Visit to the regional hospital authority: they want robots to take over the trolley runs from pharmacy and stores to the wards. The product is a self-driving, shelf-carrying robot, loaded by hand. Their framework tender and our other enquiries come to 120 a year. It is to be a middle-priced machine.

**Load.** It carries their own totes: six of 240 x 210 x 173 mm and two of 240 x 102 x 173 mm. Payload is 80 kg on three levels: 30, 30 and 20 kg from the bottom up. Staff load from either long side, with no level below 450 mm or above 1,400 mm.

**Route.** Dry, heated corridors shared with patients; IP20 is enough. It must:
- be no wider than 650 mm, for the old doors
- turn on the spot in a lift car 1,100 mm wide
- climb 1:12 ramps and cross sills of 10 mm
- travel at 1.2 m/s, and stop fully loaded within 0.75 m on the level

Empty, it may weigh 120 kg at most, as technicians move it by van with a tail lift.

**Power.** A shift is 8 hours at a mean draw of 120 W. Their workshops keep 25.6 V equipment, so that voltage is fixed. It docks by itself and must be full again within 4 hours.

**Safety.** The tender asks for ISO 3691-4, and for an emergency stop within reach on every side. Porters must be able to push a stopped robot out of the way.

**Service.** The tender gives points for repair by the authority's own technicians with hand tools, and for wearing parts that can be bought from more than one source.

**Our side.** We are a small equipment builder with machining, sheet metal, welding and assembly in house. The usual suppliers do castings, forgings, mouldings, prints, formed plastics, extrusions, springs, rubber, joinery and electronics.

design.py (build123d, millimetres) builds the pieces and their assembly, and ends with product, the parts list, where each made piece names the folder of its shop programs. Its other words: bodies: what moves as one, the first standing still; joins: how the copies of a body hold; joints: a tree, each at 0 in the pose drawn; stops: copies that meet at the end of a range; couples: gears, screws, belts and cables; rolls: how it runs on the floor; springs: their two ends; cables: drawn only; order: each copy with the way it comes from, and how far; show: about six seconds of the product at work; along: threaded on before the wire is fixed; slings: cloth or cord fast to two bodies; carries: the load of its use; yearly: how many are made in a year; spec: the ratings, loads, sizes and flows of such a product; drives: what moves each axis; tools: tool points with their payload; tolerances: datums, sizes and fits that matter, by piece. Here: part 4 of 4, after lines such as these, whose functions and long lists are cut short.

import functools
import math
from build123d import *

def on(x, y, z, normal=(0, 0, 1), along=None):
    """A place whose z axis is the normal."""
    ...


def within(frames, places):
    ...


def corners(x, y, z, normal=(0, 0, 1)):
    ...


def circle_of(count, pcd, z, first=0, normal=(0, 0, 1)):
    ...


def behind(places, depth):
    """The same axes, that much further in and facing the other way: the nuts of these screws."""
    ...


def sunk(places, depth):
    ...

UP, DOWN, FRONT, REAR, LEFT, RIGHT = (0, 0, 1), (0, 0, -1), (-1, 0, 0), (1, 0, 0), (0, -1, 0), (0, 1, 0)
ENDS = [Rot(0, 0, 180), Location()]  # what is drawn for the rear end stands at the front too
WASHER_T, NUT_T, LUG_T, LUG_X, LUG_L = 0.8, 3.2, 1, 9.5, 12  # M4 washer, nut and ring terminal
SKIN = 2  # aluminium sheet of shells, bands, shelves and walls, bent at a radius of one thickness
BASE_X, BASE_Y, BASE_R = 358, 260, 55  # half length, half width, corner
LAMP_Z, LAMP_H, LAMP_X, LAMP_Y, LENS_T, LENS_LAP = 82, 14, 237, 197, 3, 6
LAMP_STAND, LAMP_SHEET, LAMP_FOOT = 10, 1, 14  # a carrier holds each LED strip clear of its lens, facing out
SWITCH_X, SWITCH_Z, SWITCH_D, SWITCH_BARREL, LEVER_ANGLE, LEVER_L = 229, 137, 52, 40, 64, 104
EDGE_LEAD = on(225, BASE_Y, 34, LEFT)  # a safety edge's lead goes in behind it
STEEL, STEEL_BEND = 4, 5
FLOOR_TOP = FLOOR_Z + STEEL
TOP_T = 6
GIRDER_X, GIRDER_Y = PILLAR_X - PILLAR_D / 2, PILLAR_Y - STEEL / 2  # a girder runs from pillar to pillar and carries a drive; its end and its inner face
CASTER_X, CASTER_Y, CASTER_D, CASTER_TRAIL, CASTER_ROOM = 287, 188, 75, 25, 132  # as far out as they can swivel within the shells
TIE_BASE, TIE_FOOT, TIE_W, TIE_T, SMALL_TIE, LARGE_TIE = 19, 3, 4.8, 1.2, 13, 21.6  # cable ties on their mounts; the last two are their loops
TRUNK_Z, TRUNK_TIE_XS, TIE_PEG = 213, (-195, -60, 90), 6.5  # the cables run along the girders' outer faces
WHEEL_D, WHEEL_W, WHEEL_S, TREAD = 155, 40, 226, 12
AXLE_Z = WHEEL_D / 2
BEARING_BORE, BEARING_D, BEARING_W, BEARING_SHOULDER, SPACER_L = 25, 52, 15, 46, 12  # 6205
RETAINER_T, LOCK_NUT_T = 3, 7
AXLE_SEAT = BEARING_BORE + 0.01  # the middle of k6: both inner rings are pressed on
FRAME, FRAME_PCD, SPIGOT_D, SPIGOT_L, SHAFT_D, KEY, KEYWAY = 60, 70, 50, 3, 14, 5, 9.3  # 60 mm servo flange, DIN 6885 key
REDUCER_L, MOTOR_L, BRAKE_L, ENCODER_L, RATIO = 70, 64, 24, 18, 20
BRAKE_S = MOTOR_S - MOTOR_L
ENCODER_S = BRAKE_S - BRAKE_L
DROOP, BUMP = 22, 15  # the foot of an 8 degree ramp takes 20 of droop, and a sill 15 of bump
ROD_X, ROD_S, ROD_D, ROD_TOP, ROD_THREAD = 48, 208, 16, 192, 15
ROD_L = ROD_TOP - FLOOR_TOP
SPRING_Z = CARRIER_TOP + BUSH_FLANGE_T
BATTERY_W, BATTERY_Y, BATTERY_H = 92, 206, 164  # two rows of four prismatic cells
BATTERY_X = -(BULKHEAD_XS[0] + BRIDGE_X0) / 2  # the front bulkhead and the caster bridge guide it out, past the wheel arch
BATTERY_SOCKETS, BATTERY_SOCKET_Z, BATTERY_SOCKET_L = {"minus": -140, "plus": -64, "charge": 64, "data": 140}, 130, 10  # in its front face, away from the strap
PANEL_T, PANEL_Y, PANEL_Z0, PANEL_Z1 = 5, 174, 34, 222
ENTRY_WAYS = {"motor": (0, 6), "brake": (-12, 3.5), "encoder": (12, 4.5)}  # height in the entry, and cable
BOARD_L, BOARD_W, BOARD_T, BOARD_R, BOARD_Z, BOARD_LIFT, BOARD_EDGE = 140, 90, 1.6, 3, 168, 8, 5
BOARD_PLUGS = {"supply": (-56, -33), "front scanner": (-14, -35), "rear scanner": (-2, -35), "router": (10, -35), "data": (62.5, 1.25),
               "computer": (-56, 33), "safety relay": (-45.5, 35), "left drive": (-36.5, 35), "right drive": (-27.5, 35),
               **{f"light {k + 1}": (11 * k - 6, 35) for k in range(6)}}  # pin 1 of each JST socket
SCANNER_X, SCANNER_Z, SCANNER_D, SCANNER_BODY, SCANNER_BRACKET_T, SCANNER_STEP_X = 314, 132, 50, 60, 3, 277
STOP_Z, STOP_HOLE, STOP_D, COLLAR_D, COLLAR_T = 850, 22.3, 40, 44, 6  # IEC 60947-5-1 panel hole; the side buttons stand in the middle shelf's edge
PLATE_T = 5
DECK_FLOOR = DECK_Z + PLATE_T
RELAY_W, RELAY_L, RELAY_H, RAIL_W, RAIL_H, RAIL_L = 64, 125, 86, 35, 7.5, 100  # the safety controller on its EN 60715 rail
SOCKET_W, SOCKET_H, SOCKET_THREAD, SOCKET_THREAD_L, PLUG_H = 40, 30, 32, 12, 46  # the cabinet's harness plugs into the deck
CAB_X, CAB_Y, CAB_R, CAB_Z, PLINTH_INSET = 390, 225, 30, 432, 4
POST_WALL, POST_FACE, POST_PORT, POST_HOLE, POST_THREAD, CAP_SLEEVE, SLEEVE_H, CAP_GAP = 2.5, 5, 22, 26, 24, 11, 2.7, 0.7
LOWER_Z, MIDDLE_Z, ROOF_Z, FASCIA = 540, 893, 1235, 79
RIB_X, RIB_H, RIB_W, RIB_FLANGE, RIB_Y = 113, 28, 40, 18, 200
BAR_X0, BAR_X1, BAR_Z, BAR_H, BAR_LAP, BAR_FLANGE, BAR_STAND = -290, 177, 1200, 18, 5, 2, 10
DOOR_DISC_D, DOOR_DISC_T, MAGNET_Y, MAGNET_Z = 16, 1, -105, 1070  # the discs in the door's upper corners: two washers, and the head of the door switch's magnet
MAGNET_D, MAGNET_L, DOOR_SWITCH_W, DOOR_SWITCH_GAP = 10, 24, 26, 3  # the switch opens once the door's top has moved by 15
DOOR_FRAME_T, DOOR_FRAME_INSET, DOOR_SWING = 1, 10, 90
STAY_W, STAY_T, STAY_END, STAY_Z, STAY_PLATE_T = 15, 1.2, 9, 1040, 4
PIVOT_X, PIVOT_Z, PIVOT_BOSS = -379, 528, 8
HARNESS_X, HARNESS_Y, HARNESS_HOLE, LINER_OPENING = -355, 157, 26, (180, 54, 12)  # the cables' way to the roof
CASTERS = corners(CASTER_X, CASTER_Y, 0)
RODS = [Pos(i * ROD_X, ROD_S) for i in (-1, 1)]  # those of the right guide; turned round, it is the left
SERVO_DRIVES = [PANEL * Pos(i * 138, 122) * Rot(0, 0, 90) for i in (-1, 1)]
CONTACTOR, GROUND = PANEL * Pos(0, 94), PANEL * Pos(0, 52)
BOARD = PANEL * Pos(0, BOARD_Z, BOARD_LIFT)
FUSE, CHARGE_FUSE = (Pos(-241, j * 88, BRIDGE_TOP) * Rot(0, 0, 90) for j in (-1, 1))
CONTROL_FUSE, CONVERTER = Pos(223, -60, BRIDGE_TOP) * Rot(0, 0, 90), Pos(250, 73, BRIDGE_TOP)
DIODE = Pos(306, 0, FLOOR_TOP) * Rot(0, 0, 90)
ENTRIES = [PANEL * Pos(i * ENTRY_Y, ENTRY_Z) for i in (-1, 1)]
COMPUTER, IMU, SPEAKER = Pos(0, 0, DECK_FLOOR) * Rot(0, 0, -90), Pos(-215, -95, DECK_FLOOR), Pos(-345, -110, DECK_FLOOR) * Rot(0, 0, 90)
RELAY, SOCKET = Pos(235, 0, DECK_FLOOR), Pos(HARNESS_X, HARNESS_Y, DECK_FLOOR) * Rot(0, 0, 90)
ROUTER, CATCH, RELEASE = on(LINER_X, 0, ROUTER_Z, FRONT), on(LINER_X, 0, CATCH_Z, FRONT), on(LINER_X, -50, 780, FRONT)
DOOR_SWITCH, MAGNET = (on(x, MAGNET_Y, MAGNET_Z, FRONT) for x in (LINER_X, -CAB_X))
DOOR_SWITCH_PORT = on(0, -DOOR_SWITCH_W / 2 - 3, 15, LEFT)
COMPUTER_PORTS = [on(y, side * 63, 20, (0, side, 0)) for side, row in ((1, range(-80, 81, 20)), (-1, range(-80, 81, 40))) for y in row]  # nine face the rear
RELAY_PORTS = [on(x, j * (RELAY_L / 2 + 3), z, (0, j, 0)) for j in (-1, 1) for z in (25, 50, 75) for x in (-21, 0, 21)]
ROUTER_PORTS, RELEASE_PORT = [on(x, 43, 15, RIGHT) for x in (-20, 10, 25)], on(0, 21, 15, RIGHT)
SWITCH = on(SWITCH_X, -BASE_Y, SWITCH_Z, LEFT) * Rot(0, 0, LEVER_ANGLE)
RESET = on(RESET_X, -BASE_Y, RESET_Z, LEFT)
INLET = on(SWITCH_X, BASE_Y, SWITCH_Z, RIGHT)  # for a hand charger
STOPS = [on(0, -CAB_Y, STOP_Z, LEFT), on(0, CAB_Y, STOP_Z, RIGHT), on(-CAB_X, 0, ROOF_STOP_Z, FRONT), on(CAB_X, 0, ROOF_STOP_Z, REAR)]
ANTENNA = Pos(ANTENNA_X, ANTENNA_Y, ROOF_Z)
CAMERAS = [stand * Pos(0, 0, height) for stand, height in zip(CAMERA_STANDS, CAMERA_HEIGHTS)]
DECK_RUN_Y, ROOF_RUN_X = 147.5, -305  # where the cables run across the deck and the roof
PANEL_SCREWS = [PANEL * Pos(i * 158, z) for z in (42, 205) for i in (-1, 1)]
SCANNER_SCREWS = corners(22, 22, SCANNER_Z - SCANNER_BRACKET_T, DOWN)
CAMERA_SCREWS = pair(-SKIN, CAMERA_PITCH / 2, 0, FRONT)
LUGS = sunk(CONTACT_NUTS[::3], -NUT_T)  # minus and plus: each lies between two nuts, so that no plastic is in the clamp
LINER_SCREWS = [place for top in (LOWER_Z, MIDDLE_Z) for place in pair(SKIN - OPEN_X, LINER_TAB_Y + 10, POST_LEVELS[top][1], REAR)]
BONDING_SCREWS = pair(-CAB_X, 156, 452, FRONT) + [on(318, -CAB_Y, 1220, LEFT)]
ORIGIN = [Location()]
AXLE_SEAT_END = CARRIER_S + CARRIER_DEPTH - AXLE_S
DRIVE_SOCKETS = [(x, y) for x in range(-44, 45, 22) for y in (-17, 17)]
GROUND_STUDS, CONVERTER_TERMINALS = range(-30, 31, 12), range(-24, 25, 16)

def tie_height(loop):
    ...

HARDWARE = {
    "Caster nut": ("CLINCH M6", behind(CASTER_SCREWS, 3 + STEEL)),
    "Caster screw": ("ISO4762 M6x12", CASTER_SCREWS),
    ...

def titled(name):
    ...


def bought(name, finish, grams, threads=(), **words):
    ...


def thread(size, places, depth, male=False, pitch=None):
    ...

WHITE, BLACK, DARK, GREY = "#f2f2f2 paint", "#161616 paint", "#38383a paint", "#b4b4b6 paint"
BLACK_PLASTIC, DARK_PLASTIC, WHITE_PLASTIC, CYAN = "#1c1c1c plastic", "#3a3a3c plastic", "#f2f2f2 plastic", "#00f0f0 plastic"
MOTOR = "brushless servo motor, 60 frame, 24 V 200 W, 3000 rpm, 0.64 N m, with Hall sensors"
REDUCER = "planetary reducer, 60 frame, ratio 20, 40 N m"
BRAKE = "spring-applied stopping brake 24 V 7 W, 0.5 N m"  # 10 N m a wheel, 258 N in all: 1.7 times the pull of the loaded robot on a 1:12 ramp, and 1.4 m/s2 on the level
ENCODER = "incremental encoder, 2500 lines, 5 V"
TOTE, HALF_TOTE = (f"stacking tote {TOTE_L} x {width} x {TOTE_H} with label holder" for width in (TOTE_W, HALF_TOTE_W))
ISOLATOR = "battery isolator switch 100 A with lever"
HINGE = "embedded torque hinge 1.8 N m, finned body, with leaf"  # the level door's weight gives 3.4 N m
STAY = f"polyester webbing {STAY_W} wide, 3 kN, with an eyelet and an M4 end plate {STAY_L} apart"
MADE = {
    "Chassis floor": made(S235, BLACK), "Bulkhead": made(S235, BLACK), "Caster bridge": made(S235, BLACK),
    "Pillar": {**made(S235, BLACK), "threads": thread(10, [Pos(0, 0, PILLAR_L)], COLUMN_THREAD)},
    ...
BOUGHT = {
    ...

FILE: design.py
    "Bearing outer ring": {"bought": "BEARING 6205"}, "Bearing inner ring": {"bought": "BEARING 6205"},
    "Axle lock nut": bought("self-locking bearing nut KM5, M25 x 1.5", "steel", 25, thread(BEARING_BORE, [Pos(0, 0, LOCK_NUT_T)], LOCK_NUT_T, pitch=1.5)),
    "Axle key": bought("parallel key DIN 6885 B 5 x 5 x 20", "steel", 4),
    "Reducer housing": bought(REDUCER, "steel", 720, thread(5, circle_of(4, FRAME_PCD, REDUCER_L, 45), 10) + thread(4, circle_of(4, FRAME_PCD, 0, 45, DOWN), 14)),
    "Reducer output": bought(REDUCER, "steel", 280), "Reducer sun": bought(REDUCER, "steel", 100),
    "Motor housing": bought(MOTOR, BLACK, 280, thread(3, circle_of(3, 48, 0, 30, DOWN), 8)), "Motor stator": bought(MOTOR, "copper", 430), "Motor rotor": bought(MOTOR, "steel", 290),
    "Motor brake": bought(BRAKE, "zinc steel", 300, thread(3, circle_of(2, 46, 0, 0, DOWN), 8)), "Brake disc": bought(BRAKE, "#6b4a2b plastic", 25),
    "Encoder": bought(ENCODER, BLACK_PLASTIC, 35), "Encoder disc": bought(ENCODER, "steel", 8),
    "Battery": bought("LiFePO4 battery 25.6 V 40 Ah with management board, protection and thermistor", "#1f5fbf plastic", 9800),
    "Main fuse": bought("MIDI fuse 40 A 58 V in its holder", BLACK_PLASTIC, 60),
    "Charge fuse": bought("MIDI fuse 30 A 58 V in its holder", BLACK_PLASTIC, 60),
    "Control fuse": bought("blade fuse 10 A 58 V in its holder", BLACK_PLASTIC, 50),
    "Converter": bought("DC/DC converter, 18 to 36 V in, 24 V 5 A out", "aluminium", 280),
    "Charge diode": bought("ideal diode module with two inputs, 60 V 30 A, in its case", "aluminium", 80),
    "Charger inlet": bought("keyed two-pole panel socket 22 mm, 25 A, with cap", BLACK_PLASTIC, 25, thread(22, sunk(ORIGIN, SKIN), 14, True, 1)),
    "Contact sleeve": bought("brass spacer 7 x 4.3 x 18", "brass", 4, material="brass C360"),
    "Cabinet socket": bought("hybrid socket M32 in its box, 24 poles 5 A, earth and Ethernet", DARK, 110, thread(SOCKET_THREAD, [Pos(0, 0, SOCKET_H + SOCKET_THREAD_L)], SOCKET_THREAD_L, True, 1.5)),
    "Cabinet plug": bought("keyed hybrid plug M32, 24 poles 5 A, earth and Ethernet", "nickel", 90, thread(SOCKET_THREAD, [Pos(0, 0, SOCKET_THREAD_L)], SOCKET_THREAD_L - 2, pitch=1.5)),
    "Mounting rail": bought(f"top-hat rail 35 x 7.5, EN 60715, {RAIL_L} long", "zinc steel", 33),
    "Ring terminal": bought("angled ring terminal M4 for 4 mm2", "tin", 2, material="copper"),
    "Servo drive": bought("servo drive 24 V, 15 A, 35 A peak, separate 24 V logic supply, CAN, safe stop and torque off, encoder output, brake output with release input", DARK, 380),
    "Contactor": bought("DC contactor 100 A, coil 24 V 4 W with diode, 100 ohm 10 W precharge resistor", BLACK_PLASTIC, 240),
    "Safety relay": bought("configurable two-channel safety controller 24 V 5 W for the rail, with speed monitor, delayed outputs and Ethernet", "#e8c21a plastic", 420),
    "Ground block": bought("bus bar terminal block 100 A, six studs", BLACK_PLASTIC, 90),
    "Laser scanner": bought("2D laser scanner 905 nm, 25 m, 12 V 4 W, Ethernet, two field outputs, four field-select inputs", "#2c2c2e plastic", 260, thread(4, sunk(SCANNER_SCREWS, SCANNER_BRACKET_T), 9)),
    "Depth camera": bought("depth camera, USB 3, 5 V 2 W", "#0e0e10 plastic", 70, thread(3, sunk(CAMERA_SCREWS, SKIN), 7)),
    "Flank camera": bought("time-of-flight depth camera, 140 x 56 degrees, 24 V 3 W, USB 3, two field outputs, field-select input", "#0e0e10 plastic", 90, thread(3, sunk(CAMERA_SCREWS, SKIN), 7)),
    "Corner LED strip": bought("flexible LED strip 24 V 2 W, self-adhesive", WHITE_PLASTIC, 6),
    "Roof LED strip": bought("flexible LED strip 24 V 5 W, self-adhesive", WHITE_PLASTIC, 15),
    "Safety edge": bought("self-adhesive safety edge 20 x 10, 1 m, with 8k2 end resistor", "#1c1c1c rubber", 170, material="rubber EPDM"),
    "Main switch": bought(ISOLATOR, BLACK_PLASTIC, 130, thread(SWITCH_BARREL, ORIGIN, 12, True, 1.5)),
    "Main switch knob": bought(ISOLATOR, BLACK_PLASTIC, 20), "Main switch lever": bought(ISOLATOR, "#bcbcbe plastic", 8),
    "Main switch nut": bought("panel nut M40 x 1.5", BLACK_PLASTIC, 6, thread(SWITCH_BARREL, [Pos(0, 0, 6)], 6, pitch=1.5)),
    "Reset button": bought("flush push button 10 mm, M10 x 0.75", "stainless steel", 8, thread(10, [Pos(0, 0, SKIN)], 12, True, 0.75)),
    **{name: bought("panel nut M10 x 0.75", "nickel", 2, thread(10, [Pos(0, 0, 3)], 3, pitch=0.75)) for name in ("Reset nut", "Door magnet nut")},
    "Brake release switch": bought("two-pole selector switch 24 V 2 A in its box", BLACK_PLASTIC, 60),
    "Emergency stop button": bought("emergency stop button 22 mm, mushroom head, twist release, 2 NC", "#f0281e plastic", 35, thread(22, sunk(ORIGIN, SKIN), 14, True, 1)),
    "Stop collar": bought("yellow collar for 22 mm stop buttons", "#f5c814 plastic", 5),
    **{name: bought("panel nut M22 x 1", BLACK_PLASTIC, 2, thread(22, [Pos(0, 0, 6)], 6, pitch=1)) for name in ("Stop nut", "Inlet nut")},
    "Computer": bought("fanless computer 24 V 35 W with USB, Ethernet, CAN and RS-485", DARK, 1500),
    "Inertial sensor": bought("inertial sensor, USB, 5 V", "#b3261e paint", 40), "Speaker": bought("speaker 8 ohm 3 W in its box", BLACK_PLASTIC, 110),
    "Router": bought("wireless router 12 V 5 W for an outside antenna", DARK, 280), "Magnetic catch": bought("magnetic catch 40 N", WHITE_PLASTIC, 45),
    "Door switch": bought("coded magnetic safety switch 24 V, two reed contacts, on within 6 mm, off beyond 18 mm", "#b3261e plastic", 25),
    "Door switch magnet": bought("coded magnet for a safety switch, flat head, M10 x 0.75", "#55555a plastic", 8, thread(MAGNET_D, ORIGIN, MAGNET_L, True, 0.75)),
    "Door washer": bought(f"large washer 4.3 x {DOOR_DISC_D} x {DOOR_DISC_T}", "blackened steel", 1.5),
    "Antenna": bought("stud-mount dual-band antenna, M12", "#e6e6e6 plastic", 90, thread(12, ORIGIN, 14, True)),
    "Door hinge body": bought(HINGE, "zinc steel", 5), "Door hinge leaf": bought(HINGE, "zinc steel", 20),
    "Door stay": bought(STAY, "black fabric", 12, material="fabric"), "Stay plate": bought(STAY, "zinc steel", 8, thread(4, [Pos(0, 0, STAY_PLATE_T)], STAY_PLATE_T)),
    "Cable entry": bought("split cable entry with strain relief, three ways", "black rubber", 20, material="rubber EPDM"),
    **{name: bought(f"channel edge guard for {plate} mm plate, cut to length", "black rubber", 12, material="rubber EPDM")
       for name, plate in (("Girder edge guard", STEEL), ("Top plate edge guard", TOP_T), ("Deck edge guard", PLATE_T), ("Liner edge guard", SKIN))},
    "Harness grommet": bought(f"open grommet for a {HARNESS_HOLE} mm hole in {PLATE_T} mm plate", "black rubber", 2, material="rubber EPDM"),
    "Liner grommet": bought(f"open grommet for a {HARNESS_HOLE} mm hole in {SKIN} mm plate", "black rubber", 2, material="rubber EPDM"),
    **{f"{size} cable tie": bought(f"cable tie {TIE_W} x {length} on a self-adhesive mount {TIE_BASE} x {TIE_BASE}", WHITE_PLASTIC, 2, material="PA6") for size, length in (("Small", 120), ("Large", 160))},
    "Girder cable tie": bought(f"cable tie {TIE_W} x 160 on a push mount for a {TIE_PEG} mm hole", WHITE_PLASTIC, 2, material="PA6"),
    "Tote": bought(TOTE, "#2a2a2b plastic", 520, material="PP", prop=True), "Tote label holder": bought(TOTE, "#d8d8d8 plastic", 5, prop=True),
    "Half tote": bought(HALF_TOTE, "#2a2a2b plastic", 360, material="PP", prop=True), "Half tote label holder": bought(HALF_TOTE, "#d8d8d8 plastic", 5, prop=True),
}

DARK_SCREWS = ("Door screw", "Stay screw", "Pivot block screw", "Shell screw", "Guide screw", "Rod screw", "Bump post screw", "Pocket screw", "Top plate screw", "Reducer screw", "Motor screw", "Wheel screw")  # alloy steel, 10.9 or better
BRASS = ("Contact stud", "Contact washer", "Contact nut", "Terminal nut")  # they carry the charging current
PIECES = {**{name: {"folder": name.lower().replace(" ", "_"), **words} for name, words in MADE.items()}, **BOUGHT,
          **{titled(name): {"bought": designation, "finish": "blackened steel" if name in DARK_SCREWS else "brass" if "insert" in name or name in BRASS else "stainless steel"}
             for name, (designation, _) in HARDWARE.items()}}
PIECES["Post cap sleeve"].update(bought=f"knurled compression limiter for M8, {CAP_SLEEVE} x {SLEEVE_H}", finish="brass", grams=1)


def copies(name, *numbers):
    """The named copies of a piece; with no numbers, all copies of a fastener."""
    return [f"{titled(name)}-{n}" for n in numbers or range(1, len(HARDWARE[name][1]) + 1)]


def share(name, index, parts):
    """One of so many equal shares of a fastener's copies."""
    count = len(HARDWARE[name][1]) // parts
    return copies(name, *range(index * count + 1, (index + 1) * count + 1))


def put(names, way=UP, travel=60, **words):
    return [{"put": [names] if isinstance(names, str) else list(names), "from": list(way), "travel": travel, **words}]


def moved(names, *path):
    return [{"put": [names] if isinstance(names, str) else list(names), "path": [list(move) for move in path]}]


def fit(names, travel=None):
    """Fasteners go in along their own axes, one step for each direction."""
    ways = {}
    for name in names:
        piece, number = name.rsplit("-", 1)
        designation, places = HARDWARE[piece.split(",")[0]]
        place, kind = places[int(number) - 1], designation.split()[0]
        axis = ((place * Pos(0, 0, 1)).position - place.position) * (-1 if kind in ("STUD", "STANDOFF") else 1)
        length = int(designation.partition("x")[2] or 8)
        ways.setdefault((tuple(round(v, 4) + 0.0 for v in axis), travel or length + 2), []).append(name)
    return [step for (way, far), some in ways.items() for step in put(some, way, far)]


def reach(names, travel, *moves):
    """Fasteners that first come in to their place: each move is (toward the nearer end, toward the nearer side, up)."""
    steps = []
    for step in (one for name in names for one in fit([name], travel)):
        piece, number = step["put"][0].rsplit("-", 1)
        end, side = (math.copysign(1, v) for v in list(HARDWARE[piece.split(",")[0]][1][int(number) - 1].position)[:2])
        steps += moved(step["put"], [travel * v for v in step["from"]], *[(end * x, side * y, z) for x, y, z in moves])
    return steps


def group(name, steps, way=UP, travel=250):
    return [{"group": name, "steps": steps}, *put("@" + name, way, travel)]


def joined(names, host, kind):
    return [[name, host, kind] for name in ([names] if isinstance(names, str) else names)]


FOUR = (1, 2, 3, 4)
SIDES = ((1, "left", LEFT, RIGHT), (2, "right", RIGHT, LEFT))  # copy number, name, outward, inward
BOTH_ENDS = ((1, "front", FRONT, REAR), (2, "rear", REAR, FRONT))
SHELVES = ("Lower shelf-1", "Middle shelf-1", "Roof-1")
SHELLS = ("Front shell-1", "Rear shell-1")
BANDS = ("Front neck band-1", "Rear neck band-1")
LOW_BLOCKS = ("Low bezel-1", "Charge block-1")
PIVOT_BLOCKS = ("Left pivot block-1", "Right pivot block-1")
CAMERA_NAMES = copies("Depth camera", 1, 2, 3) + copies("Flank camera", 1, 2)

BODIES, JOINTS, COUPLES, STOP_LIST, SPRINGS, DRIVES, JOINS = {"chassis": ["Chassis floor-1"]}, [], [], [], [], [], []
for n, side, outward, inward in SIDES:
    one = lambda *names: [f"{name}-{n}" for name in names]
    two = lambda name: copies(name, 2 * n - 1, 2 * n)
    centre = [0, outward[1] * (WHEEL_S + WHEEL_W / 2), AXLE_Z]
    bushes = copies("Guide bush", *range(4 * n - 3, 4 * n + 1))
    BODIES[f"{side} carrier"] = [*one("Drive carrier", "Outer spacer", "Bearing retainer", "Reducer housing", "Motor housing", "Motor stator", "Motor brake", "Encoder"), *two("Bearing outer ring"),
                                 *bushes, *[c for name in ("Reducer", "Motor", "Brake", "Encoder") for c in share(f"{name} screw", n - 1, 2)]]
    BODIES[f"{side} wheel"] = [*one("Axle", "Inner spacer", "Axle lock nut", "Axle key", "Reducer output", "Wheel hub", "Tyre", "Wheel cover", "Centre cap"), *two("Bearing inner ring"), *share("Wheel screw", n - 1, 2), *copies("Centre cap screw", n)]
    BODIES[f"{side} rotor"] = one("Motor rotor", "Reducer sun", "Brake disc", "Encoder disc")
    JOINTS += [{"name": f"{side} suspension", "type": "slide", "on": "chassis", "moves": f"{side} carrier", "at": [0, outward[1] * ROD_S, AXLE_Z], "axis": list(UP), "range": [-DROOP, BUMP]},
               {"name": f"{side} wheel", "type": "hinge", "on": f"{side} carrier", "moves": f"{side} wheel", "at": centre, "axis": list(LEFT)},
               {"name": f"{side} rotor", "type": "hinge", "on": f"{side} carrier", "moves": f"{side} rotor", "at": [0, outward[1] * (BRAKE_S + MOTOR_L / 2), AXLE_Z], "axis": list(LEFT)}]
    COUPLES += [{"follows": f"{side} rotor", "drive": f"{side} wheel", "ratio": RATIO, "between": one("Reducer sun", "Reducer output"), "unit": True}]
    STOP_LIST += [{"joint": f"{side} suspension", "at": -DROOP, "between": [bushes[0], two("Rebound buffer")[0]]}, {"joint": f"{side} suspension", "at": BUMP, "between": one("Drive carrier", "Bump buffer")}]
    SPRINGS += [{"copy": spring, "from": [f"{side} carrier", list(rod.position + Vector(0, 0, SPRING_Z))], "to": ["chassis", list(rod.position + Vector(0, 0, ROD_TOP))]}
                for spring, rod in zip(two("Suspension spring"), within([ENDS[n - 1]], RODS))]
    DRIVES += [{"joint": f"{side} wheel", "by": one("Motor stator", "Motor rotor"), "rated": 12, "peak": 30, "speed": 900, "brake": True}]  # 0.64 N m x 20 x 0.94; 1.2 m/s
    JOINS += joined(bushes, f"Drive carrier-{n}", "press") + joined(two("Bearing inner ring"), f"Axle-{n}", "press")
    JOINS += joined(["Chassis floor-1", *copies("Bulkhead", 1, 2), *copies("Pillar", n, n + 2)], f"Girder-{n}", "weld") + joined(share("Guide nut", n - 1, 2), f"Girder-{n}", "press")
    JOINS += joined(two("Rebound buffer"), f"Guide foot-{n}", "glue") + joined(f"Bump buffer-{n}", f"Bump post-{n}", "glue")
    JOINS += joined(copies("Girder cable tie", 3 * n - 2, 3 * n - 1, 3 * n), f"Girder-{n}", "snap")
    JOINS += joined(f"Axle key-{n}", f"Reducer output-{n}", "press") + joined(one("Reducer sun", "Brake disc", "Encoder disc"), f"Motor rotor-{n}", "press")
    JOINS += joined(f"Cable entry-{n}", "Electronics plate-1", "press")
    JOINS += joined(f"Tyre-{n}", f"Wheel hub-{n}", "overmould") + joined(share("Arch insert", n - 1, 2), f"Wheel arch-{n}", "press")
    JOINS += joined([f"Light bar-{n}", "Roof-1"], f"Light bar tape-{n}", "glue") + joined(f"Roof LED strip-{n}", f"Light carrier-{n}", "glue") + joined(share("Light standoff", n - 1, 2), f"Light carrier-{n}", "press")
    JOINS += joined(f"Door hinge body-{n}", PIVOT_BLOCKS[n - 1], "press") + joined(one("Lower post liner", "Upper post liner"), f"Post-{n + 2}", "glue")
for n, place in zip(FOUR, CASTERS):
    x, y = place.position.X, place.position.Y
    BODIES[f"caster fork {n}"], BODIES[f"caster wheel {n}"] = [f"Caster fork-{n}"], [f"Caster wheel-{n}"]
    JOINTS += [{"name": f"caster swivel {n}", "type": "hinge", "on": "chassis", "moves": f"caster fork {n}", "at": [x, y, 87], "axis": list(UP)},
               {"name": f"caster roll {n}", "type": "hinge", "on": f"caster fork {n}", "moves": f"caster wheel {n}", "at": [x + CASTER_TRAIL, y, CASTER_D / 2], "axis": list(LEFT)}]
    JOINS += joined(f"Gusset-{n}", "Chassis floor-1", "weld") + joined(f"Post cap sleeve-{n}", f"Post cap-{n}", "press")
    JOINS += joined([f"Corner lens-{n}", f"Corner light carrier-{n}"], SHELLS[n > 2], "glue") + joined(f"Corner LED strip-{n}", f"Corner light carrier-{n}", "glue")
BODIES["door"] = ["Door skin-1", "Door frame-1", "Door pull-1", "Door switch magnet-1", "Door magnet nut-1", *copies("Door washer", 1, 2), *copies("Door hinge leaf", 1, 2),
                  *[c for name in ("Door nut", "Door screw", "Stay screw", "Stay washer", "Stay nut", "Hinge stud", "Hinge nut") for c in copies(name)]]
BODIES["switch lever"] = ["Main switch knob-1", "Main switch lever-1"]

# The magnet keeps the door shut, the torque hinges hold it wherever it is let go, and the two stays end its swing. The main switch has its detents and stops inside.
JOINTS += [{"name": "door", "type": "hinge", "on": "chassis", "moves": "door", "at": [PIVOT_X, 0, PIVOT_Z], "axis": list(LEFT), "range": [0, DOOR_SWING], "holds_by": ["Door hinge body-1", "Door hinge leaf-1"]},
           {"name": "main switch", "type": "hinge", "on": "chassis", "moves": "switch lever", "at": list(SWITCH.position), "axis": list(LEFT), "range": [0, 90], "holds_by": ["Main switch-1", "Main switch knob-1"]}]
STOP_LIST += [{"joint": "door", "at": 0, "between": ["Door frame-1", "Magnetic catch-1"]}]

# The chassis is MIG welded, the trims are TIG stitched from below, and the stiffeners are spot welded
for n, _, _, _ in BOTH_ENDS:
    JOINS += joined([f"Bulkhead-{n}", f"Caster bridge-{n}"], "Chassis floor-1", "weld") + joined(copies("Pillar", 2 * n - 1, 2 * n), f"Caster bridge-{n}", "weld")
    JOINS += joined(share("Caster nut", n - 1, 2), f"Caster bridge-{n}", "press") + joined(f"Deck trim-{n}", "Deck plate-1", "weld") + joined(f"Plinth-{n}", "Cabinet floor-1", "weld")
    JOINS += joined(f"Notch rim-{n}", f"Rim tape-{n}", "glue") + joined([f"Rim tape-{n}", f"Safety edge-{n}"], SHELLS[n - 1], "glue") + joined(share("Shell nut", n - 1, 2), SHELLS[n - 1], "press") + joined(f"Deck bezel-{n}", f"Deck cover-{n}", "glue") + joined(f"Pod window-{n}", f"Camera pod-{n}", "glue")
    JOINS += joined(share("Bezel insert", n - 1, 2), LOW_BLOCKS[n - 1], "press") + joined(share("Pocket insert", n - 1, 2), f"Pocket liner-{n}", "press")
    JOINS += joined(share("Top plate nut", n - 1, 2), f"Bulkhead-{n}", "press") + joined(share("Band nut", n - 1, 2), BANDS[n - 1], "press")
    JOINS += joined(share("Contact stud", n - 1, 2), f"Charge contact-{n}", "press") + joined([f"Shelf mat-{n}", f"Bay mat-{n}"], SHELVES[n - 1], "rests")
    JOINS += joined(copies("Tote", 2 * n - 1, 2 * n) + [f"Half tote-{n}"], f"Shelf mat-{n}", "rests") + joined(f"Half tote-{n}", f"Bay mat-{n}", "rests")
for k, pan in enumerate(SHELVES):
    JOINS += joined(copies("Shelf stiffener", 2 * k + 1, 2 * k + 2), pan, "weld")
for name, host in (("Board standoff", "Electronics plate-1"), ("Reset plate nut", "Front shell-1"), ("Eave nut", "Roof-1"), ("Liner nut", "Front liner-1"), ("Liner stud", "Front liner-1"),
                   ("Door nut", "Door frame-1"), ("Hinge stud", "Door frame-1"), ("Pivot block nut", "Front wall-1")):
    JOINS += joined(copies(name), host, "press")
JOINS += joined("Battery pad-1", "Battery strap-1", "glue") + joined("Rear liner-1", "Rear wall-1", "glue") + joined("Door pull-1", "Door skin-1", "glue")
JOINS += [[tie, host, "glue"] for tie, host in zip(copies("Small cable tie", *range(1, 10)), copies("Shelf stiffener", 5, 6) + 2 * ["Roof-1"] + 3 * ["Shelf stiffener-3"] + 2 * ["Front liner-1"])]
JOINS += joined(copies("Large cable tie", 1, 2, 3), "Deck plate-1", "glue") + joined(copies("Large cable tie", *range(4, 9)), "Front liner-1", "glue")
JOINS += joined("Safety relay-1", "Mounting rail-1", "snap")
JOINS += joined("Roof mat-1", "Roof-1", "glue") + joined(copies("Tote", 5, 6), "Roof mat-1", "rests")


def drive_module(n, outward, inward):
    bearing = lambda k: put([f"Bearing outer ring-{k}", f"Bearing inner ring-{k}"], outward)
    unit = lambda *names: [f"{name}-{n}" for name in names]
    two = lambda name: copies(name, 2 * n - 1, 2 * n)
    carrier = [*put(f"Drive carrier-{n}"), *put(copies("Guide bush", 4 * n - 3, 4 * n - 1), DOWN, 25), *put(copies("Guide bush", 4 * n - 2, 4 * n), UP, 25),
               *bearing(2 * n - 1), *put(unit("Outer spacer", "Inner spacer"), outward), *bearing(2 * n), *put(f"Bearing retainer-{n}", outward),
               *put(f"Axle-{n}", outward, 70), *put(f"Axle lock nut-{n}", inward, 30)]
    head = [*put(f"Guide head-{n}"), *put(f"Bump post-{n}", DOWN), *fit(copies("Bump post screw", n)), *put(f"Bump buffer-{n}", DOWN)]
    # Brake and encoder go on at the bench, where the free end of the motor's shaft stands on an anvil, so that no bearing takes the force
    motor = [*put(unit("Motor housing", "Motor stator", "Motor rotor")), *put(unit("Motor brake", "Brake disc"), inward, 45), *fit(share("Brake screw", n - 1, 2)),
             *put(unit("Encoder", "Encoder disc"), inward, 25), *fit(share("Encoder screw", n - 1, 2))]
    # The carrier sets the rods' pitch before their screws are tightened; a fixture with two pilot pins closes the head on the springs
    return [*put(f"Guide foot-{n}"), *put(two("Rebound buffer")), *put(two("Guide rod")), *group(f"carrier {n}", carrier, UP, ROD_L), *fit(share("Rod screw", 2 * n - 2, 4)),
            *put(two("Suspension spring"), UP, ROD_L), *group(f"guide head {n}", head, UP, ROD_L), *fit(share("Rod screw", 2 * n - 1, 4)),
            *group(f"reducer {n}", put(unit("Reducer housing", "Reducer output", "Reducer sun")) + put(f"Axle key-{n}", (-outward[1], 0, 0), 20), inward, 40), *fit(share("Reducer screw", n - 1, 2)),
            *group(f"motor {n}", motor, inward, 40), *fit(share("Motor screw", n - 1, 2))]


def stop_button(n, outward):
    inward = [-v for v in outward]
    return [*put(f"Stop collar-{n}", outward, 20), *put(f"Emergency stop button-{n}", outward, 45), *put(f"Stop nut-{n}", inward, 35)]


def camera(n, looks, way, travel):
    steps = [*put(f"Camera bracket-{n}"), *put(CAMERA_NAMES[n - 1], looks), *fit(share("Camera screw", n - 1, 5))]
    return [*group(f"camera {n}", steps, way, travel), *fit(share("Camera bracket screw", n - 1, 5))]


def shell_steps(n, outward, inward):
    lamps = (2 * n - 1, 2 * n)
    steps = [*put(SHELLS[n - 1]), *fit(share("Shell nut", n - 1, 2)), *put(f"Rim tape-{n}", inward), *put(f"Notch rim-{n}", inward), *put(f"Safety edge-{n}", outward, 300),
             *put(copies("Corner lens", *lamps), UP, 230), *[step for k in lamps for step in group(f"corner light {k}", put(f"Corner light carrier-{k}") + put(f"Corner LED strip-{k}"), UP, 230)]]
    if n == 1:
        return [*steps, *fit(copies("Reset plate nut")), *put("Reset plate-1", LEFT), *fit(copies("Reset plate screw")), *put("Reset button-1", LEFT), *put("Reset nut-1", RIGHT)]
    return [*steps, *put(["Main switch-1", "Main switch knob-1", "Main switch lever-1"], LEFT), *put("Main switch nut-1", RIGHT), *put("Charger inlet-1", RIGHT), *put("Inlet nut-1", LEFT)]


def pan_steps(k):
    steps = [*put(SHELVES[k]), *put(copies("Shelf stiffener", 2 * k + 1, 2 * k + 2), DOWN, 120)]
    if k == 1:
        steps += [*stop_button(1, LEFT), *stop_button(2, RIGHT), *put(copies("Small cable tie", 5, 6, 7), DOWN, 100)]
    if k == 2:
        steps += [*fit(copies("Eave nut")), *put("Antenna-1"), *fit(copies("Antenna nut"), 20), *put(copies("Small cable tie", *FOUR), DOWN, 100)]
        for n, side, _, inward in SIDES:
            lamp = [*put(f"Light carrier-{n}"), *fit(share("Light standoff", n - 1, 2)), *put(f"Roof LED strip-{n}", [-v for v in inward])]
            steps += [{"group": f"{side} bar", "steps": put(f"Light bar-{n}") + put(f"Light bar tape-{n}", [-v for v in inward])},
                      *moved(f"@{side} bar", (0, 14 * inward[1], 0), (0, 0, -14), (0, 20 * inward[1], 0), (0, 0, -80)), {"group": f"{side} light", "steps": lamp},
                      *moved(f"@{side} light", (0, 4 * inward[1], 0), (0, 0, -11), (0, 20 * inward[1], 0), (0, 0, -100)), *fit(share("Light screw", n - 1, 2))]
        steps += [*fit(copies("Bonding screw", 3)), *reach(copies("Bonding nut", 3), 30, (0, 0, -90))]
    return steps


def end_frame(n, inward, fittings):
    """A wall is screwed to its two posts on the bench, where a straight driver lies in its open back."""
    wall = ("Front wall-1", "Rear wall-1")[n - 1]
    return [*put(wall), *fittings, *stop_button(n + 2, [-v for v in inward]), *put(f"Post-{2 * n - 1}", LEFT), *put(f"Post-{2 * n}", RIGHT), *fit(share("Wall screw", n - 1, 2))]


DOOR = [*put("Door frame-1"), *fit(copies("Door nut") + copies("Hinge stud")), *put("Door skin-1", FRONT), *put(["Door switch magnet-1", *copies("Door washer", 1, 2)], FRONT),
        *fit(copies("Door screw") + copies("Stay screw")), *put(["Door pull-1", "Door magnet nut-1"], REAR)]
for n, side, _, inward in SIDES:
    DOOR += [*group(f"{side} hinge", put(PIVOT_BLOCKS[n - 1]) + put([f"Door hinge body-{n}", f"Door hinge leaf-{n}"], inward, 20), REAR, 40), *put([f"Door stay-{n}", f"Stay plate-{n}"], REAR, 30)]
DOOR += [*fit(copies("Stay washer")), *fit(copies("Stay nut") + copies("Hinge nut"))]

CABINET = [*end_frame(1, REAR, [*fit(copies("Pivot block nut") + copies("Bonding screw", 1, 2)), *fit(copies("Bonding nut", 1, 2))]),
           *group("front liner", [*put("Front liner-1"), *fit(copies("Liner nut") + copies("Liner stud")), *put(["Router-1", "Magnetic catch-1", "Door switch-1", "Brake release switch-1", "Liner edge guard-1", "Liner grommet-1"], FRONT),
                                  *put(copies("Large cable tie", *range(4, 9)) + copies("Small cable tie", 8, 9), FRONT), *fit(copies("Liner stud nut"))], REAR, 70),
           *group("lower shelf", pan_steps(0), REAR, 60), *group("middle shelf", pan_steps(1), REAR, 60), *group("rear frame", end_frame(2, FRONT, put("Rear liner-1", FRONT)), REAR, 70),
           *[step for n, _, _, inward in SIDES for step in moved(f"Sill-{n}", (0, 0, -24), (0, 30 * inward[1], 0), (0, 0, -110))], *group("roof", pan_steps(2), UP, 120),
           *reach(copies("Sill screw") + copies("Shelf screw"), 20, (0, -30, 0), (0, 0, -110), (0, 80, 0)), *fit(copies("Liner screw") + copies("Eave screw")),
           *put(copies("Lower post liner", 1, 2) + copies("Upper post liner", 1, 2), FRONT, 20), *put(copies("Post cap", *FOUR)), *fit(copies("Post cap sleeve"), 25), *fit(copies("Post cap screw")),
           *group("service door", DOOR, FRONT, 70), *fit(copies("Pivot block screw") + copies("Stay plate screw")),
           *group("cabinet floor", [*put("Cabinet floor-1"), *put("Plinth-1", FRONT, 400), *put("Plinth-2", REAR, 400), *put("Harness grommet-1")], DOWN, 30), *fit(copies("Post screw"))]

ORDER = put("Chassis floor-1")
ORDER += [{"group": f"{side} tyre", "steps": put(f"Wheel hub-{n}") + put(f"Tyre-{n}", outward) + fit(copies("Centre cap screw", n))} for n, side, outward, _ in SIDES]
for n, end, _, _ in BOTH_ENDS:
    ORDER += group(f"{end} caster bridge", put(f"Caster bridge-{n}") + fit(share("Caster nut", n - 1, 2)))
ORDER += put(copies("Gusset", *FOUR) + copies("Pillar", *FOUR))
for n, side, _, _ in SIDES:
    ORDER += group(f"{side} girder", put(f"Girder-{n}") + fit(share("Guide nut", n - 1, 2)))
for n, end, _, _ in BOTH_ENDS:
    ORDER += group(f"{end} bulkhead", put(f"Bulkhead-{n}") + fit(share("Top plate nut", n - 1, 2)))
for n, side, outward, inward in SIDES:  # a drive goes on and comes off sideways, with its guide and springs
    ORDER += [*put([*copies("Girder cable tie", 3 * n - 2, 3 * n - 1, 3 * n), f"Girder edge guard-{n}"], outward, 100),
              *group(f"{side} drive", drive_module(n, outward, inward), outward, 260), *fit(share("Guide screw", n - 1, 2))]
ORDER += [*put(["Main fuse-1", "Charge fuse-1", "Control fuse-1", "Converter-1", "Charge diode-1"], UP, 220), *fit(copies("Unit screw", *range(9, 19))),
          *group("electronics", [*put("Electronics plate-1"), *fit(copies("Board standoff")), *put([*copies("Servo drive", 1, 2), "Contactor-1", "Ground block-1", "Power board-1", *copies("Cable entry", 1, 2)], REAR),
                                 *fit(copies("Unit screw", *range(1, 9)) + copies("Board screw"))]), *fit(copies("Electronics plate screw"), 260),
          *[step for n in FOUR for step in put([f"Caster {part}-{n}" for part in ("plate", "fork", "wheel")], DOWN, 110)], *fit(copies("Caster screw")),
          *camera(1, FRONT, UP, 220),
          *group("low bezel", [*put("Low bezel-1"), *fit(share("Bezel insert", 0, 2))], FRONT, 40),
          *group("charge block", [*put("Charge block-1"), *fit(share("Bezel insert", 1, 2)),
                                  *[step for n in (1, 2) for step in group(f"contact {n}", put(f"Charge contact-{n}") + fit(share("Contact stud", n - 1, 2)), REAR, 40)],
                                  *put(copies("Contact sleeve", *FOUR), FRONT, 35), *fit(copies("Contact washer"), 15), *fit(copies("Contact nut"), 15), *put(copies("Ring terminal", 1, 2), FRONT, 15), *fit(copies("Terminal nut"), 15)], REAR, 40), *fit(copies("Bezel screw"))]
for n, end, _, _ in BOTH_ENDS:
    ORDER += group(f"{end} scanner", [*put(f"Scanner bracket-{n}"), *put(f"Laser scanner-{n}"), *fit(share("Scanner screw", n - 1, 2))])
ORDER += [*fit(copies("Scanner bracket screw")), *fit(share("Column stud", 0, 2)),
          *group("top plate", [*put("Top plate-1"), *[step for n in (1, 2) for step in group(f"pocket {n}", put(f"Pocket liner-{n}") + fit(share("Pocket insert", n - 1, 2)), DOWN, 60)],
                               *fit(copies("Pocket screw")), *put(copies("Top plate edge guard", 1, 2)),
                               *[step for n in (1, 2) for step in group(f"band {n}", put(BANDS[n - 1]) + fit(share("Band nut", n - 1, 2)), UP, 80)],
                               *fit(copies("Band screw"))], UP, 90), *fit(copies("Top plate screw"))]
for n, side, outward, _ in SIDES:
    ORDER += [*put(f"@{side} tyre", outward), *fit(share("Wheel screw", n - 1, 2)), *put(f"Wheel cover-{n}", outward), *put(f"Centre cap-{n}", outward),
              *group(f"{side} arch", put(f"Wheel arch-{n}") + fit(share("Arch insert", n - 1, 2)), outward, 70)]
# The battery goes in as it is changed: past the arch, with only the front shell off
ORDER += [*fit(copies("Arch screw")), *group("rear shell", shell_steps(2, REAR, FRONT), REAR, 380), *fit(share("Shell screw", 1, 2)),
          *group("battery", put("Battery strap-1") + put("Battery pad-1", DOWN, 200) + put("Battery-1", DOWN, 200), LEFT, 510), *reach(copies("Strap screw"), 20, (0, 60, 0)),
          *group("front shell", shell_steps(1, FRONT, REAR), FRONT, 380), *fit(share("Shell screw", 0, 2)),
          *put(copies("Lower column", *FOUR), UP, 80), *fit(share("Column stud", 1, 2)),
          *group("deck", [*put("Deck plate-1"), *put("Deck trim-1", FRONT, 420), *put("Deck trim-2", REAR, 420), *put([*copies("Deck edge guard", 1, 2), *copies("Large cable tie", 1, 2, 3)])]), *put(copies("Upper column", *FOUR)),
          *[step for n, side, _, inward in SIDES for step in group(f"{side} pod", put(f"Camera pod-{n}") + put(f"Pod window-{n}", inward, 90))],
          *put(["Computer-1", "Inertial sensor-1", "Speaker-1", "Cabinet socket-1", "Mounting rail-1", *copies("Cover bracket", *FOUR)]),
          *fit(copies("Unit screw", *range(19, 27)) + copies("Rail screw") + copies("Pod screw") + copies("Cover bracket screw")), *put("Safety relay-1", UP, 130),
          *camera(2, FRONT, UP, 130), *camera(3, REAR, UP, 130), *camera(4, LEFT, RIGHT, 60), *camera(5, RIGHT, LEFT, 60),
          *group("cabinet", CABINET, UP, 60), *reach(copies("Cabinet washer") + copies("Cabinet bolt"), 160, (0, 90, 0)), *moved("Cabinet plug-1", (0, 0, 14), (-90, 0, 0))]
for n, end, outward, _ in BOTH_ENDS:
    ORDER += group(f"{end} deck cover", put(f"Deck cover-{n}") + put(f"Deck bezel-{n}", outward), outward, 330)
ORDER += [*put(copies("Oblong plate", 2, 3), LEFT), *put(copies("Oblong plate", 1, 4), RIGHT), *fit(copies("Cover screw")), *put("Roof mat-1")]
for n in (1, 2):
    ORDER += [*moved(f"Bay mat-{n}", (0, 0, 5), (-100, 0, 0), (0, -420, 0)), *moved(f"Shelf mat-{n}", (0, 0, 5), (0, -460, 0)),
              *moved([f"Half tote-{n}", f"Half tote label holder-{n}"], (0, 0, 5), (-60, 0, 0), (0, -320, 0)),
              *moved(copies("Tote", 2 * n - 1, 2 * n), (0, 0, 5), (0, -350, 0))]
ORDER += [*put(["Tote-5", "Tote label holder-1"]), *put("Tote-6")]


# Terminals: each place lies on its socket, and its z axis is the way the lead leaves

def socket(unit, x, y, top):
    return unit * Pos(x, y, top)


def board_plug(name):
    return socket(BOARD, *BOARD_PLUGS[name], BOARD_T + 7) * Pos(*((0, -2.5) if name == "data" else (1.5, 0)))


def battery_plug(name):
    return on(BATTERY_X - BATTERY_W / 2 - BATTERY_SOCKET_L, BATTERY_SOCKETS[name], FLOOR_TOP + BATTERY_SOCKET_Z, FRONT)


def drive_plug(n, name):
    x, y = DRIVE_SOCKETS[("minus", "plus", "bus out", "motor", "brake", "encoder", "bus in", "logic", "stop", "speed").index(name)]
    return socket(SERVO_DRIVES[n], x, y * (2 * n - 1), 38)


RELAY_TERMINALS = ("left drive", "left speed", "coil", "supply", "reset", "front edge", "loop out", "computer", "left flank",
                   "right drive", "right speed", "rear edge", "rear scanner", "front scanner", "right flank", "loop back", "brake release", "door")


def relay_plug(name):
    return RELAY * RELAY_PORTS[RELAY_TERMINALS.index(name)]


def stop_plug(n, side):
    return STOPS[n] * on(3 * side, 0, -32, DOWN)


def scanner_plug(n, name):
    aside, above = {"supply": (-4, -2), "fields": (0, 4), "data": (3, -2)}[name]
    return ENDS[n] * on(SCANNER_X - SCANNER_BODY / 2 - 8, aside, SCANNER_Z + 22 + above, FRONT)


def computer_plug(k):
    return COMPUTER * COMPUTER_PORTS[k]


def socket_pin(column, row):
    """The leads cross the deck in a bundle of three by three, and go on in the same order from the plug."""
    return on(HARNESS_X + SOCKET_W / 2, DECK_RUN_Y + column * HARNESS_PITCH, DECK_FLOOR + tie_height(LARGE_TIE) + row * HARNESS_PITCH, REAR)


def plug_pin(column, row):
    return on(HARNESS_X + column * HARNESS_PITCH, HARNESS_Y + row * HARNESS_PITCH, DECK_FLOOR + SOCKET_H + PLUG_H)


CONTACTOR_IN, CONTACTOR_OUT, COIL = socket(CONTACTOR, -14, -9, 44), socket(CONTACTOR, 14, -9, 44), socket(CONTACTOR, 0, 12, 44)
SWITCH_IN, SWITCH_OUT = (on(SWITCH_X + i * 12, 38 - BASE_Y, SWITCH_Z, RIGHT) for i in (1, -1))
GROUNDS = [socket(GROUND, x, 0, 24) for x in GROUND_STUDS]
CONVERTER_IN, CONVERTER_MINUS, CONTROL_PLUS, CONTROL_MINUS = (socket(CONVERTER, 0, y, 40) for y in CONVERTER_TERMINALS)
CHARGE_MINUS, CHARGE_PLUS = (socket(lug, LUG_X, 0, LUG_L) for lug in LUGS)
INLET_MINUS, INLET_PLUS = (INLET * on(4 * i, 0, -24, DOWN) for i in (1, -1))
CORNER_LEADS = corners(LAMP_X + 4, BASE_Y - SKIN - LAMP_STAND + 1.5, LAMP_Z + 5)
ROOF_LEADS = [on(BAR_X0 + 4, j * (CAB_Y - SKIN - BAR_STAND + 1.5), BAR_Z, FRONT) for j in (-1, 1)]
FLANK_PLUGS = within(CAMERAS[3:], [on(0, 5.5, -3, FRONT)])
BONDING_STUDS = behind(BONDING_SCREWS, 10)
MOTOR_LEADS = {"motor": (BRAKE_S + 21, 38), "brake": (ENCODER_S + 9, 33), "encoder": (ENCODER_S - ENCODER_L + 7, 26)}  # along and above the axle
LOOP_X, LOOP_Z = 32, 150  # the crown of the motors' loops, which take up the suspension's travel
RED, BLUE, ORANGE, YELLOW, GREEN, SIGNAL = "#c62828 rubber", "#1e5bc6 rubber", "#e8791a rubber", "#e8c21a rubber", "#3f9b3a rubber", "#55585c rubber"
BEND, HARNESS_PITCH, TRUNK_PITCH = 4, 5.5, 6.5  # the bend in cable diameters
RIB_RUN, ROOF_RUN = (ROOF_Z - SKIN - drop - tie_height(SMALL_TIE) for drop in (RIB_H, 0))


def cable(d, finish, start, end, legs, lane=None):
    """Each leg runs along one axis: to its figure, to the end's own, or, in capitals, to the lane's. A leg too short for two bends is a swerve."""
    bends, through = [start.position], []
    for leg in legs.split():
        spot, axis = list(bends[-1]), "xyz".index(leg[0].lower())
        spot[axis] = float(leg[1:] or list(lane if leg.isupper() else end.position)[axis])
        bends.append(Vector(*spot))
    for k, (a, b) in enumerate(zip(bends, bends[1:]), 2):
        way = (b - a).normalized()
        first, last = a + way * BEND * d * (k > 2), b - way * BEND * d * (k < len(bends))
        straight = (last - first).dot(way)
        spots = [first, last] if straight > 1 else [first] if k == 2 else [last] if k == len(bends) or straight >= 0 else []
        through += [["chassis", [round(v, 2) for v in spot], [round(v) for v in way]] for spot in spots]
    return {"d": d, "finish": finish, "through": through}


def motor_cable(n, name, finish, legs):
    """It rises from the drive in a free loop, and goes rearward through the cable entry."""
    (along, above), (height, d) = MOTOR_LEADS[name], ENTRY_WAYS[name]
    fixed = cable(d, finish, ENTRIES[n] * Pos(0, height, -2 * PANEL_T), drive_plug(n, name), legs)
    body, y = f"{SIDES[n][1]} carrier", (2 * n - 1) * along
    return {**fixed, "through": [[body, [0, y, AXLE_Z + above], list(UP)], [body, [LOOP_X, y, LOOP_Z], list(REAR)], *fixed["through"]]}


def trunk(side, out, up):
    """A lane through the ties on a girder."""
    return Vector(0, side * (GIRDER_Y + STEEL + tie_height(LARGE_TIE) + out * TRUNK_PITCH), TRUNK_Z + up * TRUNK_PITCH)


# Rails
#   Battery, 25.6 V 40 Ah: plus through the 40 A fuse and the main switch to the contactor, minus to the ground block; 6 mm2.
#   Drive rail, 25.6 V, 2 x 10 A rated and 2 x 25 A peak for a second: from the contactor to both servo drives; 4 mm2. The resistor across its studs keeps their links charged.
#   Control rail, 24 V 4.6 A at most, regulated: from ahead of the contactor (4 mm2) through the 10 A fuse to the converter (1.5 mm2), and on to the power board (1 mm2), fused 7.5 A there.
#     The board fuses the computer (3 A), the safety relay with the flank cameras (1 A), each drive's logic and brake (1 A) and the lights (2 A), and makes 12 V 1.1 A for scanners and router.
#   5 V: the three other cameras and inertial sensor from the computer's USB, encoders and Hall sensors from their drives' logic, which no stop switches off.
#   Charging, 28.4 V 15 A: the upper contact through the diode, which keeps it dead, and a 30 A fuse to the battery's charge socket; the lower one to the ground block; 4 mm2.
#     A 10 A hand charger feeds the diode's second input (2.5 mm2): it wakes a flat battery where the robot stands.
# Each motor, its brake (24 V 0.3 A output) and its encoder has a cable to its own servo drive; the computer commands both, and reads the battery, over CAN.
# The four stop buttons are in series on two channels; they, both safety edges, both scanners, both flank cameras, the door switch and the reset button go to the safety relay.
#   A scanner's field asks both drives, through their stop leads, for a ramp of 1.5 m/s2; at rest, or if the ramp is missed, torque goes off and the brakes close. The contactor stays shut.
#   The flank cameras do the same for the room beside the robot that the deck's corners sweep: the relay allows a turn only while their fields are free.
#   A button, an edge or the open door gives the same ramp and then opens the contactor too, until it is cleared and the reset button is pressed.
#   The relay reads both encoders through the drives' speed leads and picks the fields by speed and direction; under 0.1 m/s it grants the computer's request for the docking field.
#   The brake release behind the door is a stop too, and makes both drives free their brakes, so that the robot can be pushed.
# Scanners, safety relay and router reach the computer by Ethernet, the board by RS-485; the speaker hangs on its audio output. There is no fan.
# The frame carries no current; green leads bond the coated wall, liner and roof against static. All nine leads of the cabinet end in one plug.
CABLES = [
    cable(6, RED, battery_plug("plus"), socket(FUSE, 24, 0, 26), "x z"),
    cable(6, RED, socket(FUSE, -24, 0, 26), SWITCH_IN, "z160 Y Z x z y", trunk(-1, -1, 0)),
    cable(6, RED, SWITCH_OUT, CONTACTOR_IN * Pos(0, 2.5), "y-190 x135 z190 x185 y z x"),
    cable(6, BLUE, battery_plug("minus"), GROUNDS[1], "x-235 Y Z x190 z160 y z x", trunk(-1, 1, 0)),
    cable(4.5, RED, CONTACTOR_OUT * Pos(0, -3), drive_plug(0, "plus"), "x195 y-35 z y x"),
    cable(4.5, RED, CONTACTOR_OUT * Pos(0, 3), drive_plug(1, "plus"), "x180 y65 z y x"),
    cable(4.5, BLUE, GROUNDS[0], drive_plug(0, "minus"), "x180 y-115 z y x"),
    cable(4.5, BLUE, GROUNDS[5], drive_plug(1, "minus"), "x180 y115 z y x"),
    cable(4.5, RED, CONTACTOR_IN * Pos(0, -3.5), socket(CONTROL_FUSE, -24, 0, 26), "x185 y z150 x z"),
    cable(3, RED, socket(CONTROL_FUSE, 24, 0, 26), CONVERTER_IN, "z160 y x z"),
    cable(3, BLUE, GROUNDS[4], CONVERTER_MINUS, "x195 y z160 x z"),
    cable(2.5, RED, CONTROL_PLUS, board_plug("supply") * Pos(-1.5, 0), "z160 y z x"),
    cable(2.5, BLUE, CONTROL_MINUS, board_plug("supply") * Pos(2.5, 0), "z155 x155 y z x"),
    cable(4.5, RED, CHARGE_PLUS, socket(DIODE, 20, 0, 28), "x265 y x z"),
    cable(4.5, RED, socket(DIODE, 0, 0, 28), socket(CHARGE_FUSE, 24, 0, 26), "z120 y150 Z Y x z165 y z", trunk(1, 0, -1)),
    cable(4.5, RED, socket(CHARGE_FUSE, -24, 0, 26), battery_plug("charge"), "z x"),
    cable(4.5, BLUE, CHARGE_MINUS, GROUNDS[2], "x300 z115 x245 y x170 z x"),
    cable(3.5, RED, INLET_PLUS, socket(DIODE, -20, 0, 28), "y200 x300 y40 z100 y z70 x z"),
    cable(3.5, BLUE, INLET_MINUS, GROUNDS[3], "y200 z170 x185 y z x"),
    motor_cable(0, "motor", ORANGE, "x180 z150 y-30 z y x"),
    motor_cable(1, "motor", ORANGE, "x180 z150 y30 z y x"),
    motor_cable(0, "encoder", SIGNAL, "x135 z x175 y x"),
    motor_cable(1, "encoder", SIGNAL, "x135 z x175 y x"),
    motor_cable(0, "brake", ORANGE, "x180 y z x"),
    motor_cable(1, "brake", ORANGE, "x180 y z x"),
    cable(3, RED, board_plug("left drive"), drive_plug(0, "logic"), "x175 y z x"),
    cable(3, RED, board_plug("right drive"), drive_plug(1, "logic"), "x170 z y x"),
    cable(4, SIGNAL, computer_plug(7), drive_plug(0, "bus in"), "x160 z x200 y x"),
    cable(4, SIGNAL, drive_plug(0, "bus out"), drive_plug(1, "bus out"), "x175 z60 y z x"),
    cable(4, SIGNAL, drive_plug(1, "bus in"), battery_plug("data"), "x180 z180 y200 Z x115 Y x-250 z y x", trunk(1, 0, 1)),
    cable(3, RED, board_plug("safety relay"), relay_plug("supply"), "x165 z y-80 x y"),
    cable(3, YELLOW, relay_plug("coil"), COIL, "y-85 x150 z y-35 x180 y x"),
    cable(3.5, YELLOW, relay_plug("left drive"), drive_plug(0, "stop"), "y-80 x150 z x180 y x"),
    cable(3.5, YELLOW, relay_plug("right drive"), drive_plug(1, "stop"), "y85 x150 z x180 y x"),
    cable(3.5, SIGNAL, relay_plug("left speed"), drive_plug(0, "speed"), "y-80 z360 x140 z195 y x170 z x"),
    cable(3.5, SIGNAL, relay_plug("right speed"), drive_plug(1, "speed"), "y110 x140 y80 z200 y x170 z x"),
    cable(5, SIGNAL, relay_plug("computer"), computer_plug(8), "y-90 z x85 y x"),
    cable(3, YELLOW, relay_plug("reset"), RESET * on(0, 0, -18, DOWN), "y-90 x155 y-55 z195 x185 Y x110 Z x-215 y-231 z x y", trunk(-1, 0, -1)),
    cable(3, YELLOW, relay_plug("front edge"), ENDS[0] * EDGE_LEAD, "y-85 z325 x155 z185 x185 Y Z x y-245 z y", trunk(-1, 0, 1)),
    cable(3, YELLOW, relay_plug("rear edge"), EDGE_LEAD, "y80 z360 x145 z160 x195 y245 z x y"),
    cable(4, YELLOW, relay_plug("front scanner"), scanner_plug(0, "fields"), "y85 x145 z195 y150 x185 Y x115 Z x-255 z y x", trunk(1, -1, 0)),
    cable(4, YELLOW, relay_plug("rear scanner"), scanner_plug(1, "fields"), "y85 z315 x165 y z195 x260 z x"),
    cable(4, YELLOW, relay_plug("loop out"), socket_pin(1, 1), "y-85 z410 y166 z x0 y x"),
    cable(4, YELLOW, relay_plug("loop back"), socket_pin(-1, 1), "y z x"),
    cable(3, YELLOW, relay_plug("brake release"), socket_pin(-1, -1), "y z x"),
    cable(4, YELLOW, relay_plug("door"), socket_pin(0, 1), "y z x"),
    cable(4, YELLOW, FLANK_PLUGS[0], relay_plug("left flank"), "y-120 x120 z x y"),
    cable(4, YELLOW, FLANK_PLUGS[1], relay_plug("right flank"), "y120 x y"),
    cable(5, SIGNAL, computer_plug(0), socket_pin(1, -1), "x85 z365 y z x"),
    cable(3, RED, board_plug("router"), socket_pin(0, -1), "x150 z345 y z x"),
    cable(2.5, RED, board_plug("light 5"), socket_pin(0, 0), "x155 z x134 y x"),
    cable(2.5, RED, board_plug("light 6"), socket_pin(1, 0), "x155 z y160 x75 y x"),
    cable(3, GREEN, PANEL_SCREWS[3] * Pos(0, 0, 2.2), socket_pin(-1, 0), "x135 y75 z x80 y x"),
    cable(3.5, RED, board_plug("computer"), computer_plug(5), "x150 z y x"),
    cable(3.5, SIGNAL, board_plug("data"), computer_plug(2), "x150 z x80 y x"),
    cable(3, RED, board_plug("front scanner"), scanner_plug(0, "supply"), "x175 z185 y200 Z x110 Y x-245 z y x", trunk(1, 0, 0)),
    cable(3, RED, board_plug("rear scanner"), scanner_plug(1, "supply"), "x230 y x260 z x"),
    cable(5, SIGNAL, scanner_plug(0, "data"), computer_plug(12), "x-210 z220 x-135 z x-85 y x"),
    cable(5, SIGNAL, scanner_plug(1, "data"), computer_plug(4), "x195 y x155 z x"),
    cable(4, SIGNAL, CAMERAS[0] * on(0, 0, 0, FRONT), computer_plug(10), "x-296 y z175 x-210 z220 x-135 z x"),
    cable(4, SIGNAL, CAMERAS[1] * on(0, 0, 0, FRONT), computer_plug(11), "x-120 z395 x-80 z x"),
    cable(4, SIGNAL, CAMERAS[2] * on(0, 0, 0, FRONT), computer_plug(3), "x280 z400 x190 z x140 y x"),
    cable(4, SIGNAL, CAMERAS[3] * on(0, 0, 0, FRONT), computer_plug(6), "y-85 z395 y x80 z x"),
    cable(4, SIGNAL, CAMERAS[4] * on(0, 0, 0, FRONT), computer_plug(1), "y100 z395 y x80 z x"),
    cable(3, SIGNAL, socket(IMU, 0, 0, 22), computer_plug(13), "z340 x-105 y x-75 z x"),
    cable(3, SIGNAL, socket(SPEAKER, 0, 0, 34), computer_plug(9), "z355 x-75 y z x"),
    cable(2.5, RED, board_plug("light 1"), CORNER_LEADS[1], "x170 z170 Y x105 Z x y z", trunk(1, 1, 0)),
    cable(2.5, RED, board_plug("light 2"), CORNER_LEADS[3], "x210 z165 y z100 x z"),
    cable(2.5, RED, board_plug("light 3"), CORNER_LEADS[0], "x180 z180 Y Z x y z", trunk(-1, 0, 0)),
    cable(2.5, RED, board_plug("light 4"), CORNER_LEADS[2], "x200 z160 y z100 x z"),
    cable(5, SIGNAL, plug_pin(1, -1), ROUTER * ROUTER_PORTS[2], "z600 y z680 x z"),
    cable(4, YELLOW, plug_pin(1, 1), stop_plug(0, -1), f"z600 x-344.5 z640 y97 z690 x-349.5 z{STOP_Z} x-116 y-156 x y"),
    cable(4, YELLOW, stop_plug(0, 1), stop_plug(1, 1), "y-150 x-110 y150 x y"),
    cable(4, YELLOW, stop_plug(1, -1), stop_plug(2, 1), "y156 x-116 y103 x-349.5 z y40 x-315 y x"),
    cable(4, YELLOW, stop_plug(2, -1), stop_plug(3, -1), f"x-260 z{RIB_RUN} x280 z x"),
    cable(4, YELLOW, plug_pin(-1, 1), stop_plug(3, 1), f"z1213 y70 x-290 z{RIB_RUN} x-230 y x280 z x"),
    cable(3, RED, plug_pin(0, -1), ROUTER * ROUTER_PORTS[1], "z600 y z"),
    cable(3, YELLOW, plug_pin(-1, -1), RELEASE * RELEASE_PORT, "z600 y z680 x z"),
    cable(4, YELLOW, plug_pin(0, 1), DOOR_SWITCH * DOOR_SWITCH_PORT, "z1140 y z"),
    cable(2.5, RED, plug_pin(0, 0), ROOF_LEADS[1], f"z y135 x{ROOF_RUN_X} y x"),
    cable(2.5, RED, plug_pin(1, 0), ROOF_LEADS[0], f"z1175 y110 x{ROOF_RUN_X} z{ROOF_RUN} y-170 z y x"),
    cable(3, GREEN, plug_pin(-1, 0), BONDING_STUDS[1], "z y x"),
    cable(3, GREEN, BONDING_STUDS[0], behind(LINER_SCREWS, 10)[0], "x-365 z y x"),
    cable(3, GREEN, BONDING_STUDS[2], ANTENNA * on(6, 0, -11, REAR), "y z x"),
    cable(3, SIGNAL, ROUTER * ROUTER_PORTS[0], ANTENNA * on(0, 0, -14, DOWN), f"z870 y-85 z{RIB_RUN - 4.3} y-15 x-220 y0 x y z"),
]

LOADS = ((LOWER_Z, 30), (MIDDLE_Z, 30), (ROOF_Z, 20))  # height and kg of each level

product = {
    "name": "Shelf-carrying autonomous mobile robot",
    "yearly": 120,
    "pieces": PIECES,
    "bodies": BODIES,
    "joins": JOINS,
    "joints": JOINTS,
    "stops": STOP_LIST,
    "couples": COUPLES,
    "springs": SPRINGS,
    "slings": [[stay, "chassis", "door"] for stay in copies("Door stay", 1, 2)],
    "drives": DRIVES,
    "rolls": {"along": list(FRONT), "wheels": [[f"{side} wheel", f"Tyre-{n}"] for n, side, _, _ in SIDES] + [[f"caster roll {n}", f"Caster wheel-{n}"] for n in FOUR]},
    "tools": [{"on": pan, "at": [0, 0, z], "payload_kg": kg} for pan, (z, kg) in zip(SHELVES, LOADS)],
    "carries": [{"on": [pan], "newtons": 10 * kg} for pan, (_, kg) in zip(SHELVES, LOADS)],
    "tolerances": {"Axle": {"features": [{"at": [AXLE_SEAT / 2, 0, AXLE_SEAT_END / 2], "size": "js6"}]}},
    "cables": CABLES,
    "order": ORDER,
    "show": [{"light": True, "seconds": 0.4}, {"move": {"roll": 700}, "seconds": 2}, {"move": {"door": 80}, "seconds": 1}, {"move": {"door": 0}, "seconds": 0.8},
             {"move": {"roll": 600, **{f"caster swivel {n}": 180 for n in FOUR}}, "seconds": 0.7}, {"move": {"roll": 0}, "seconds": 1.6}],
    "spec": {"grams": 95000, "volts": 25.6, "watts": 120, "run_hours": 8, "ip": 20},
}
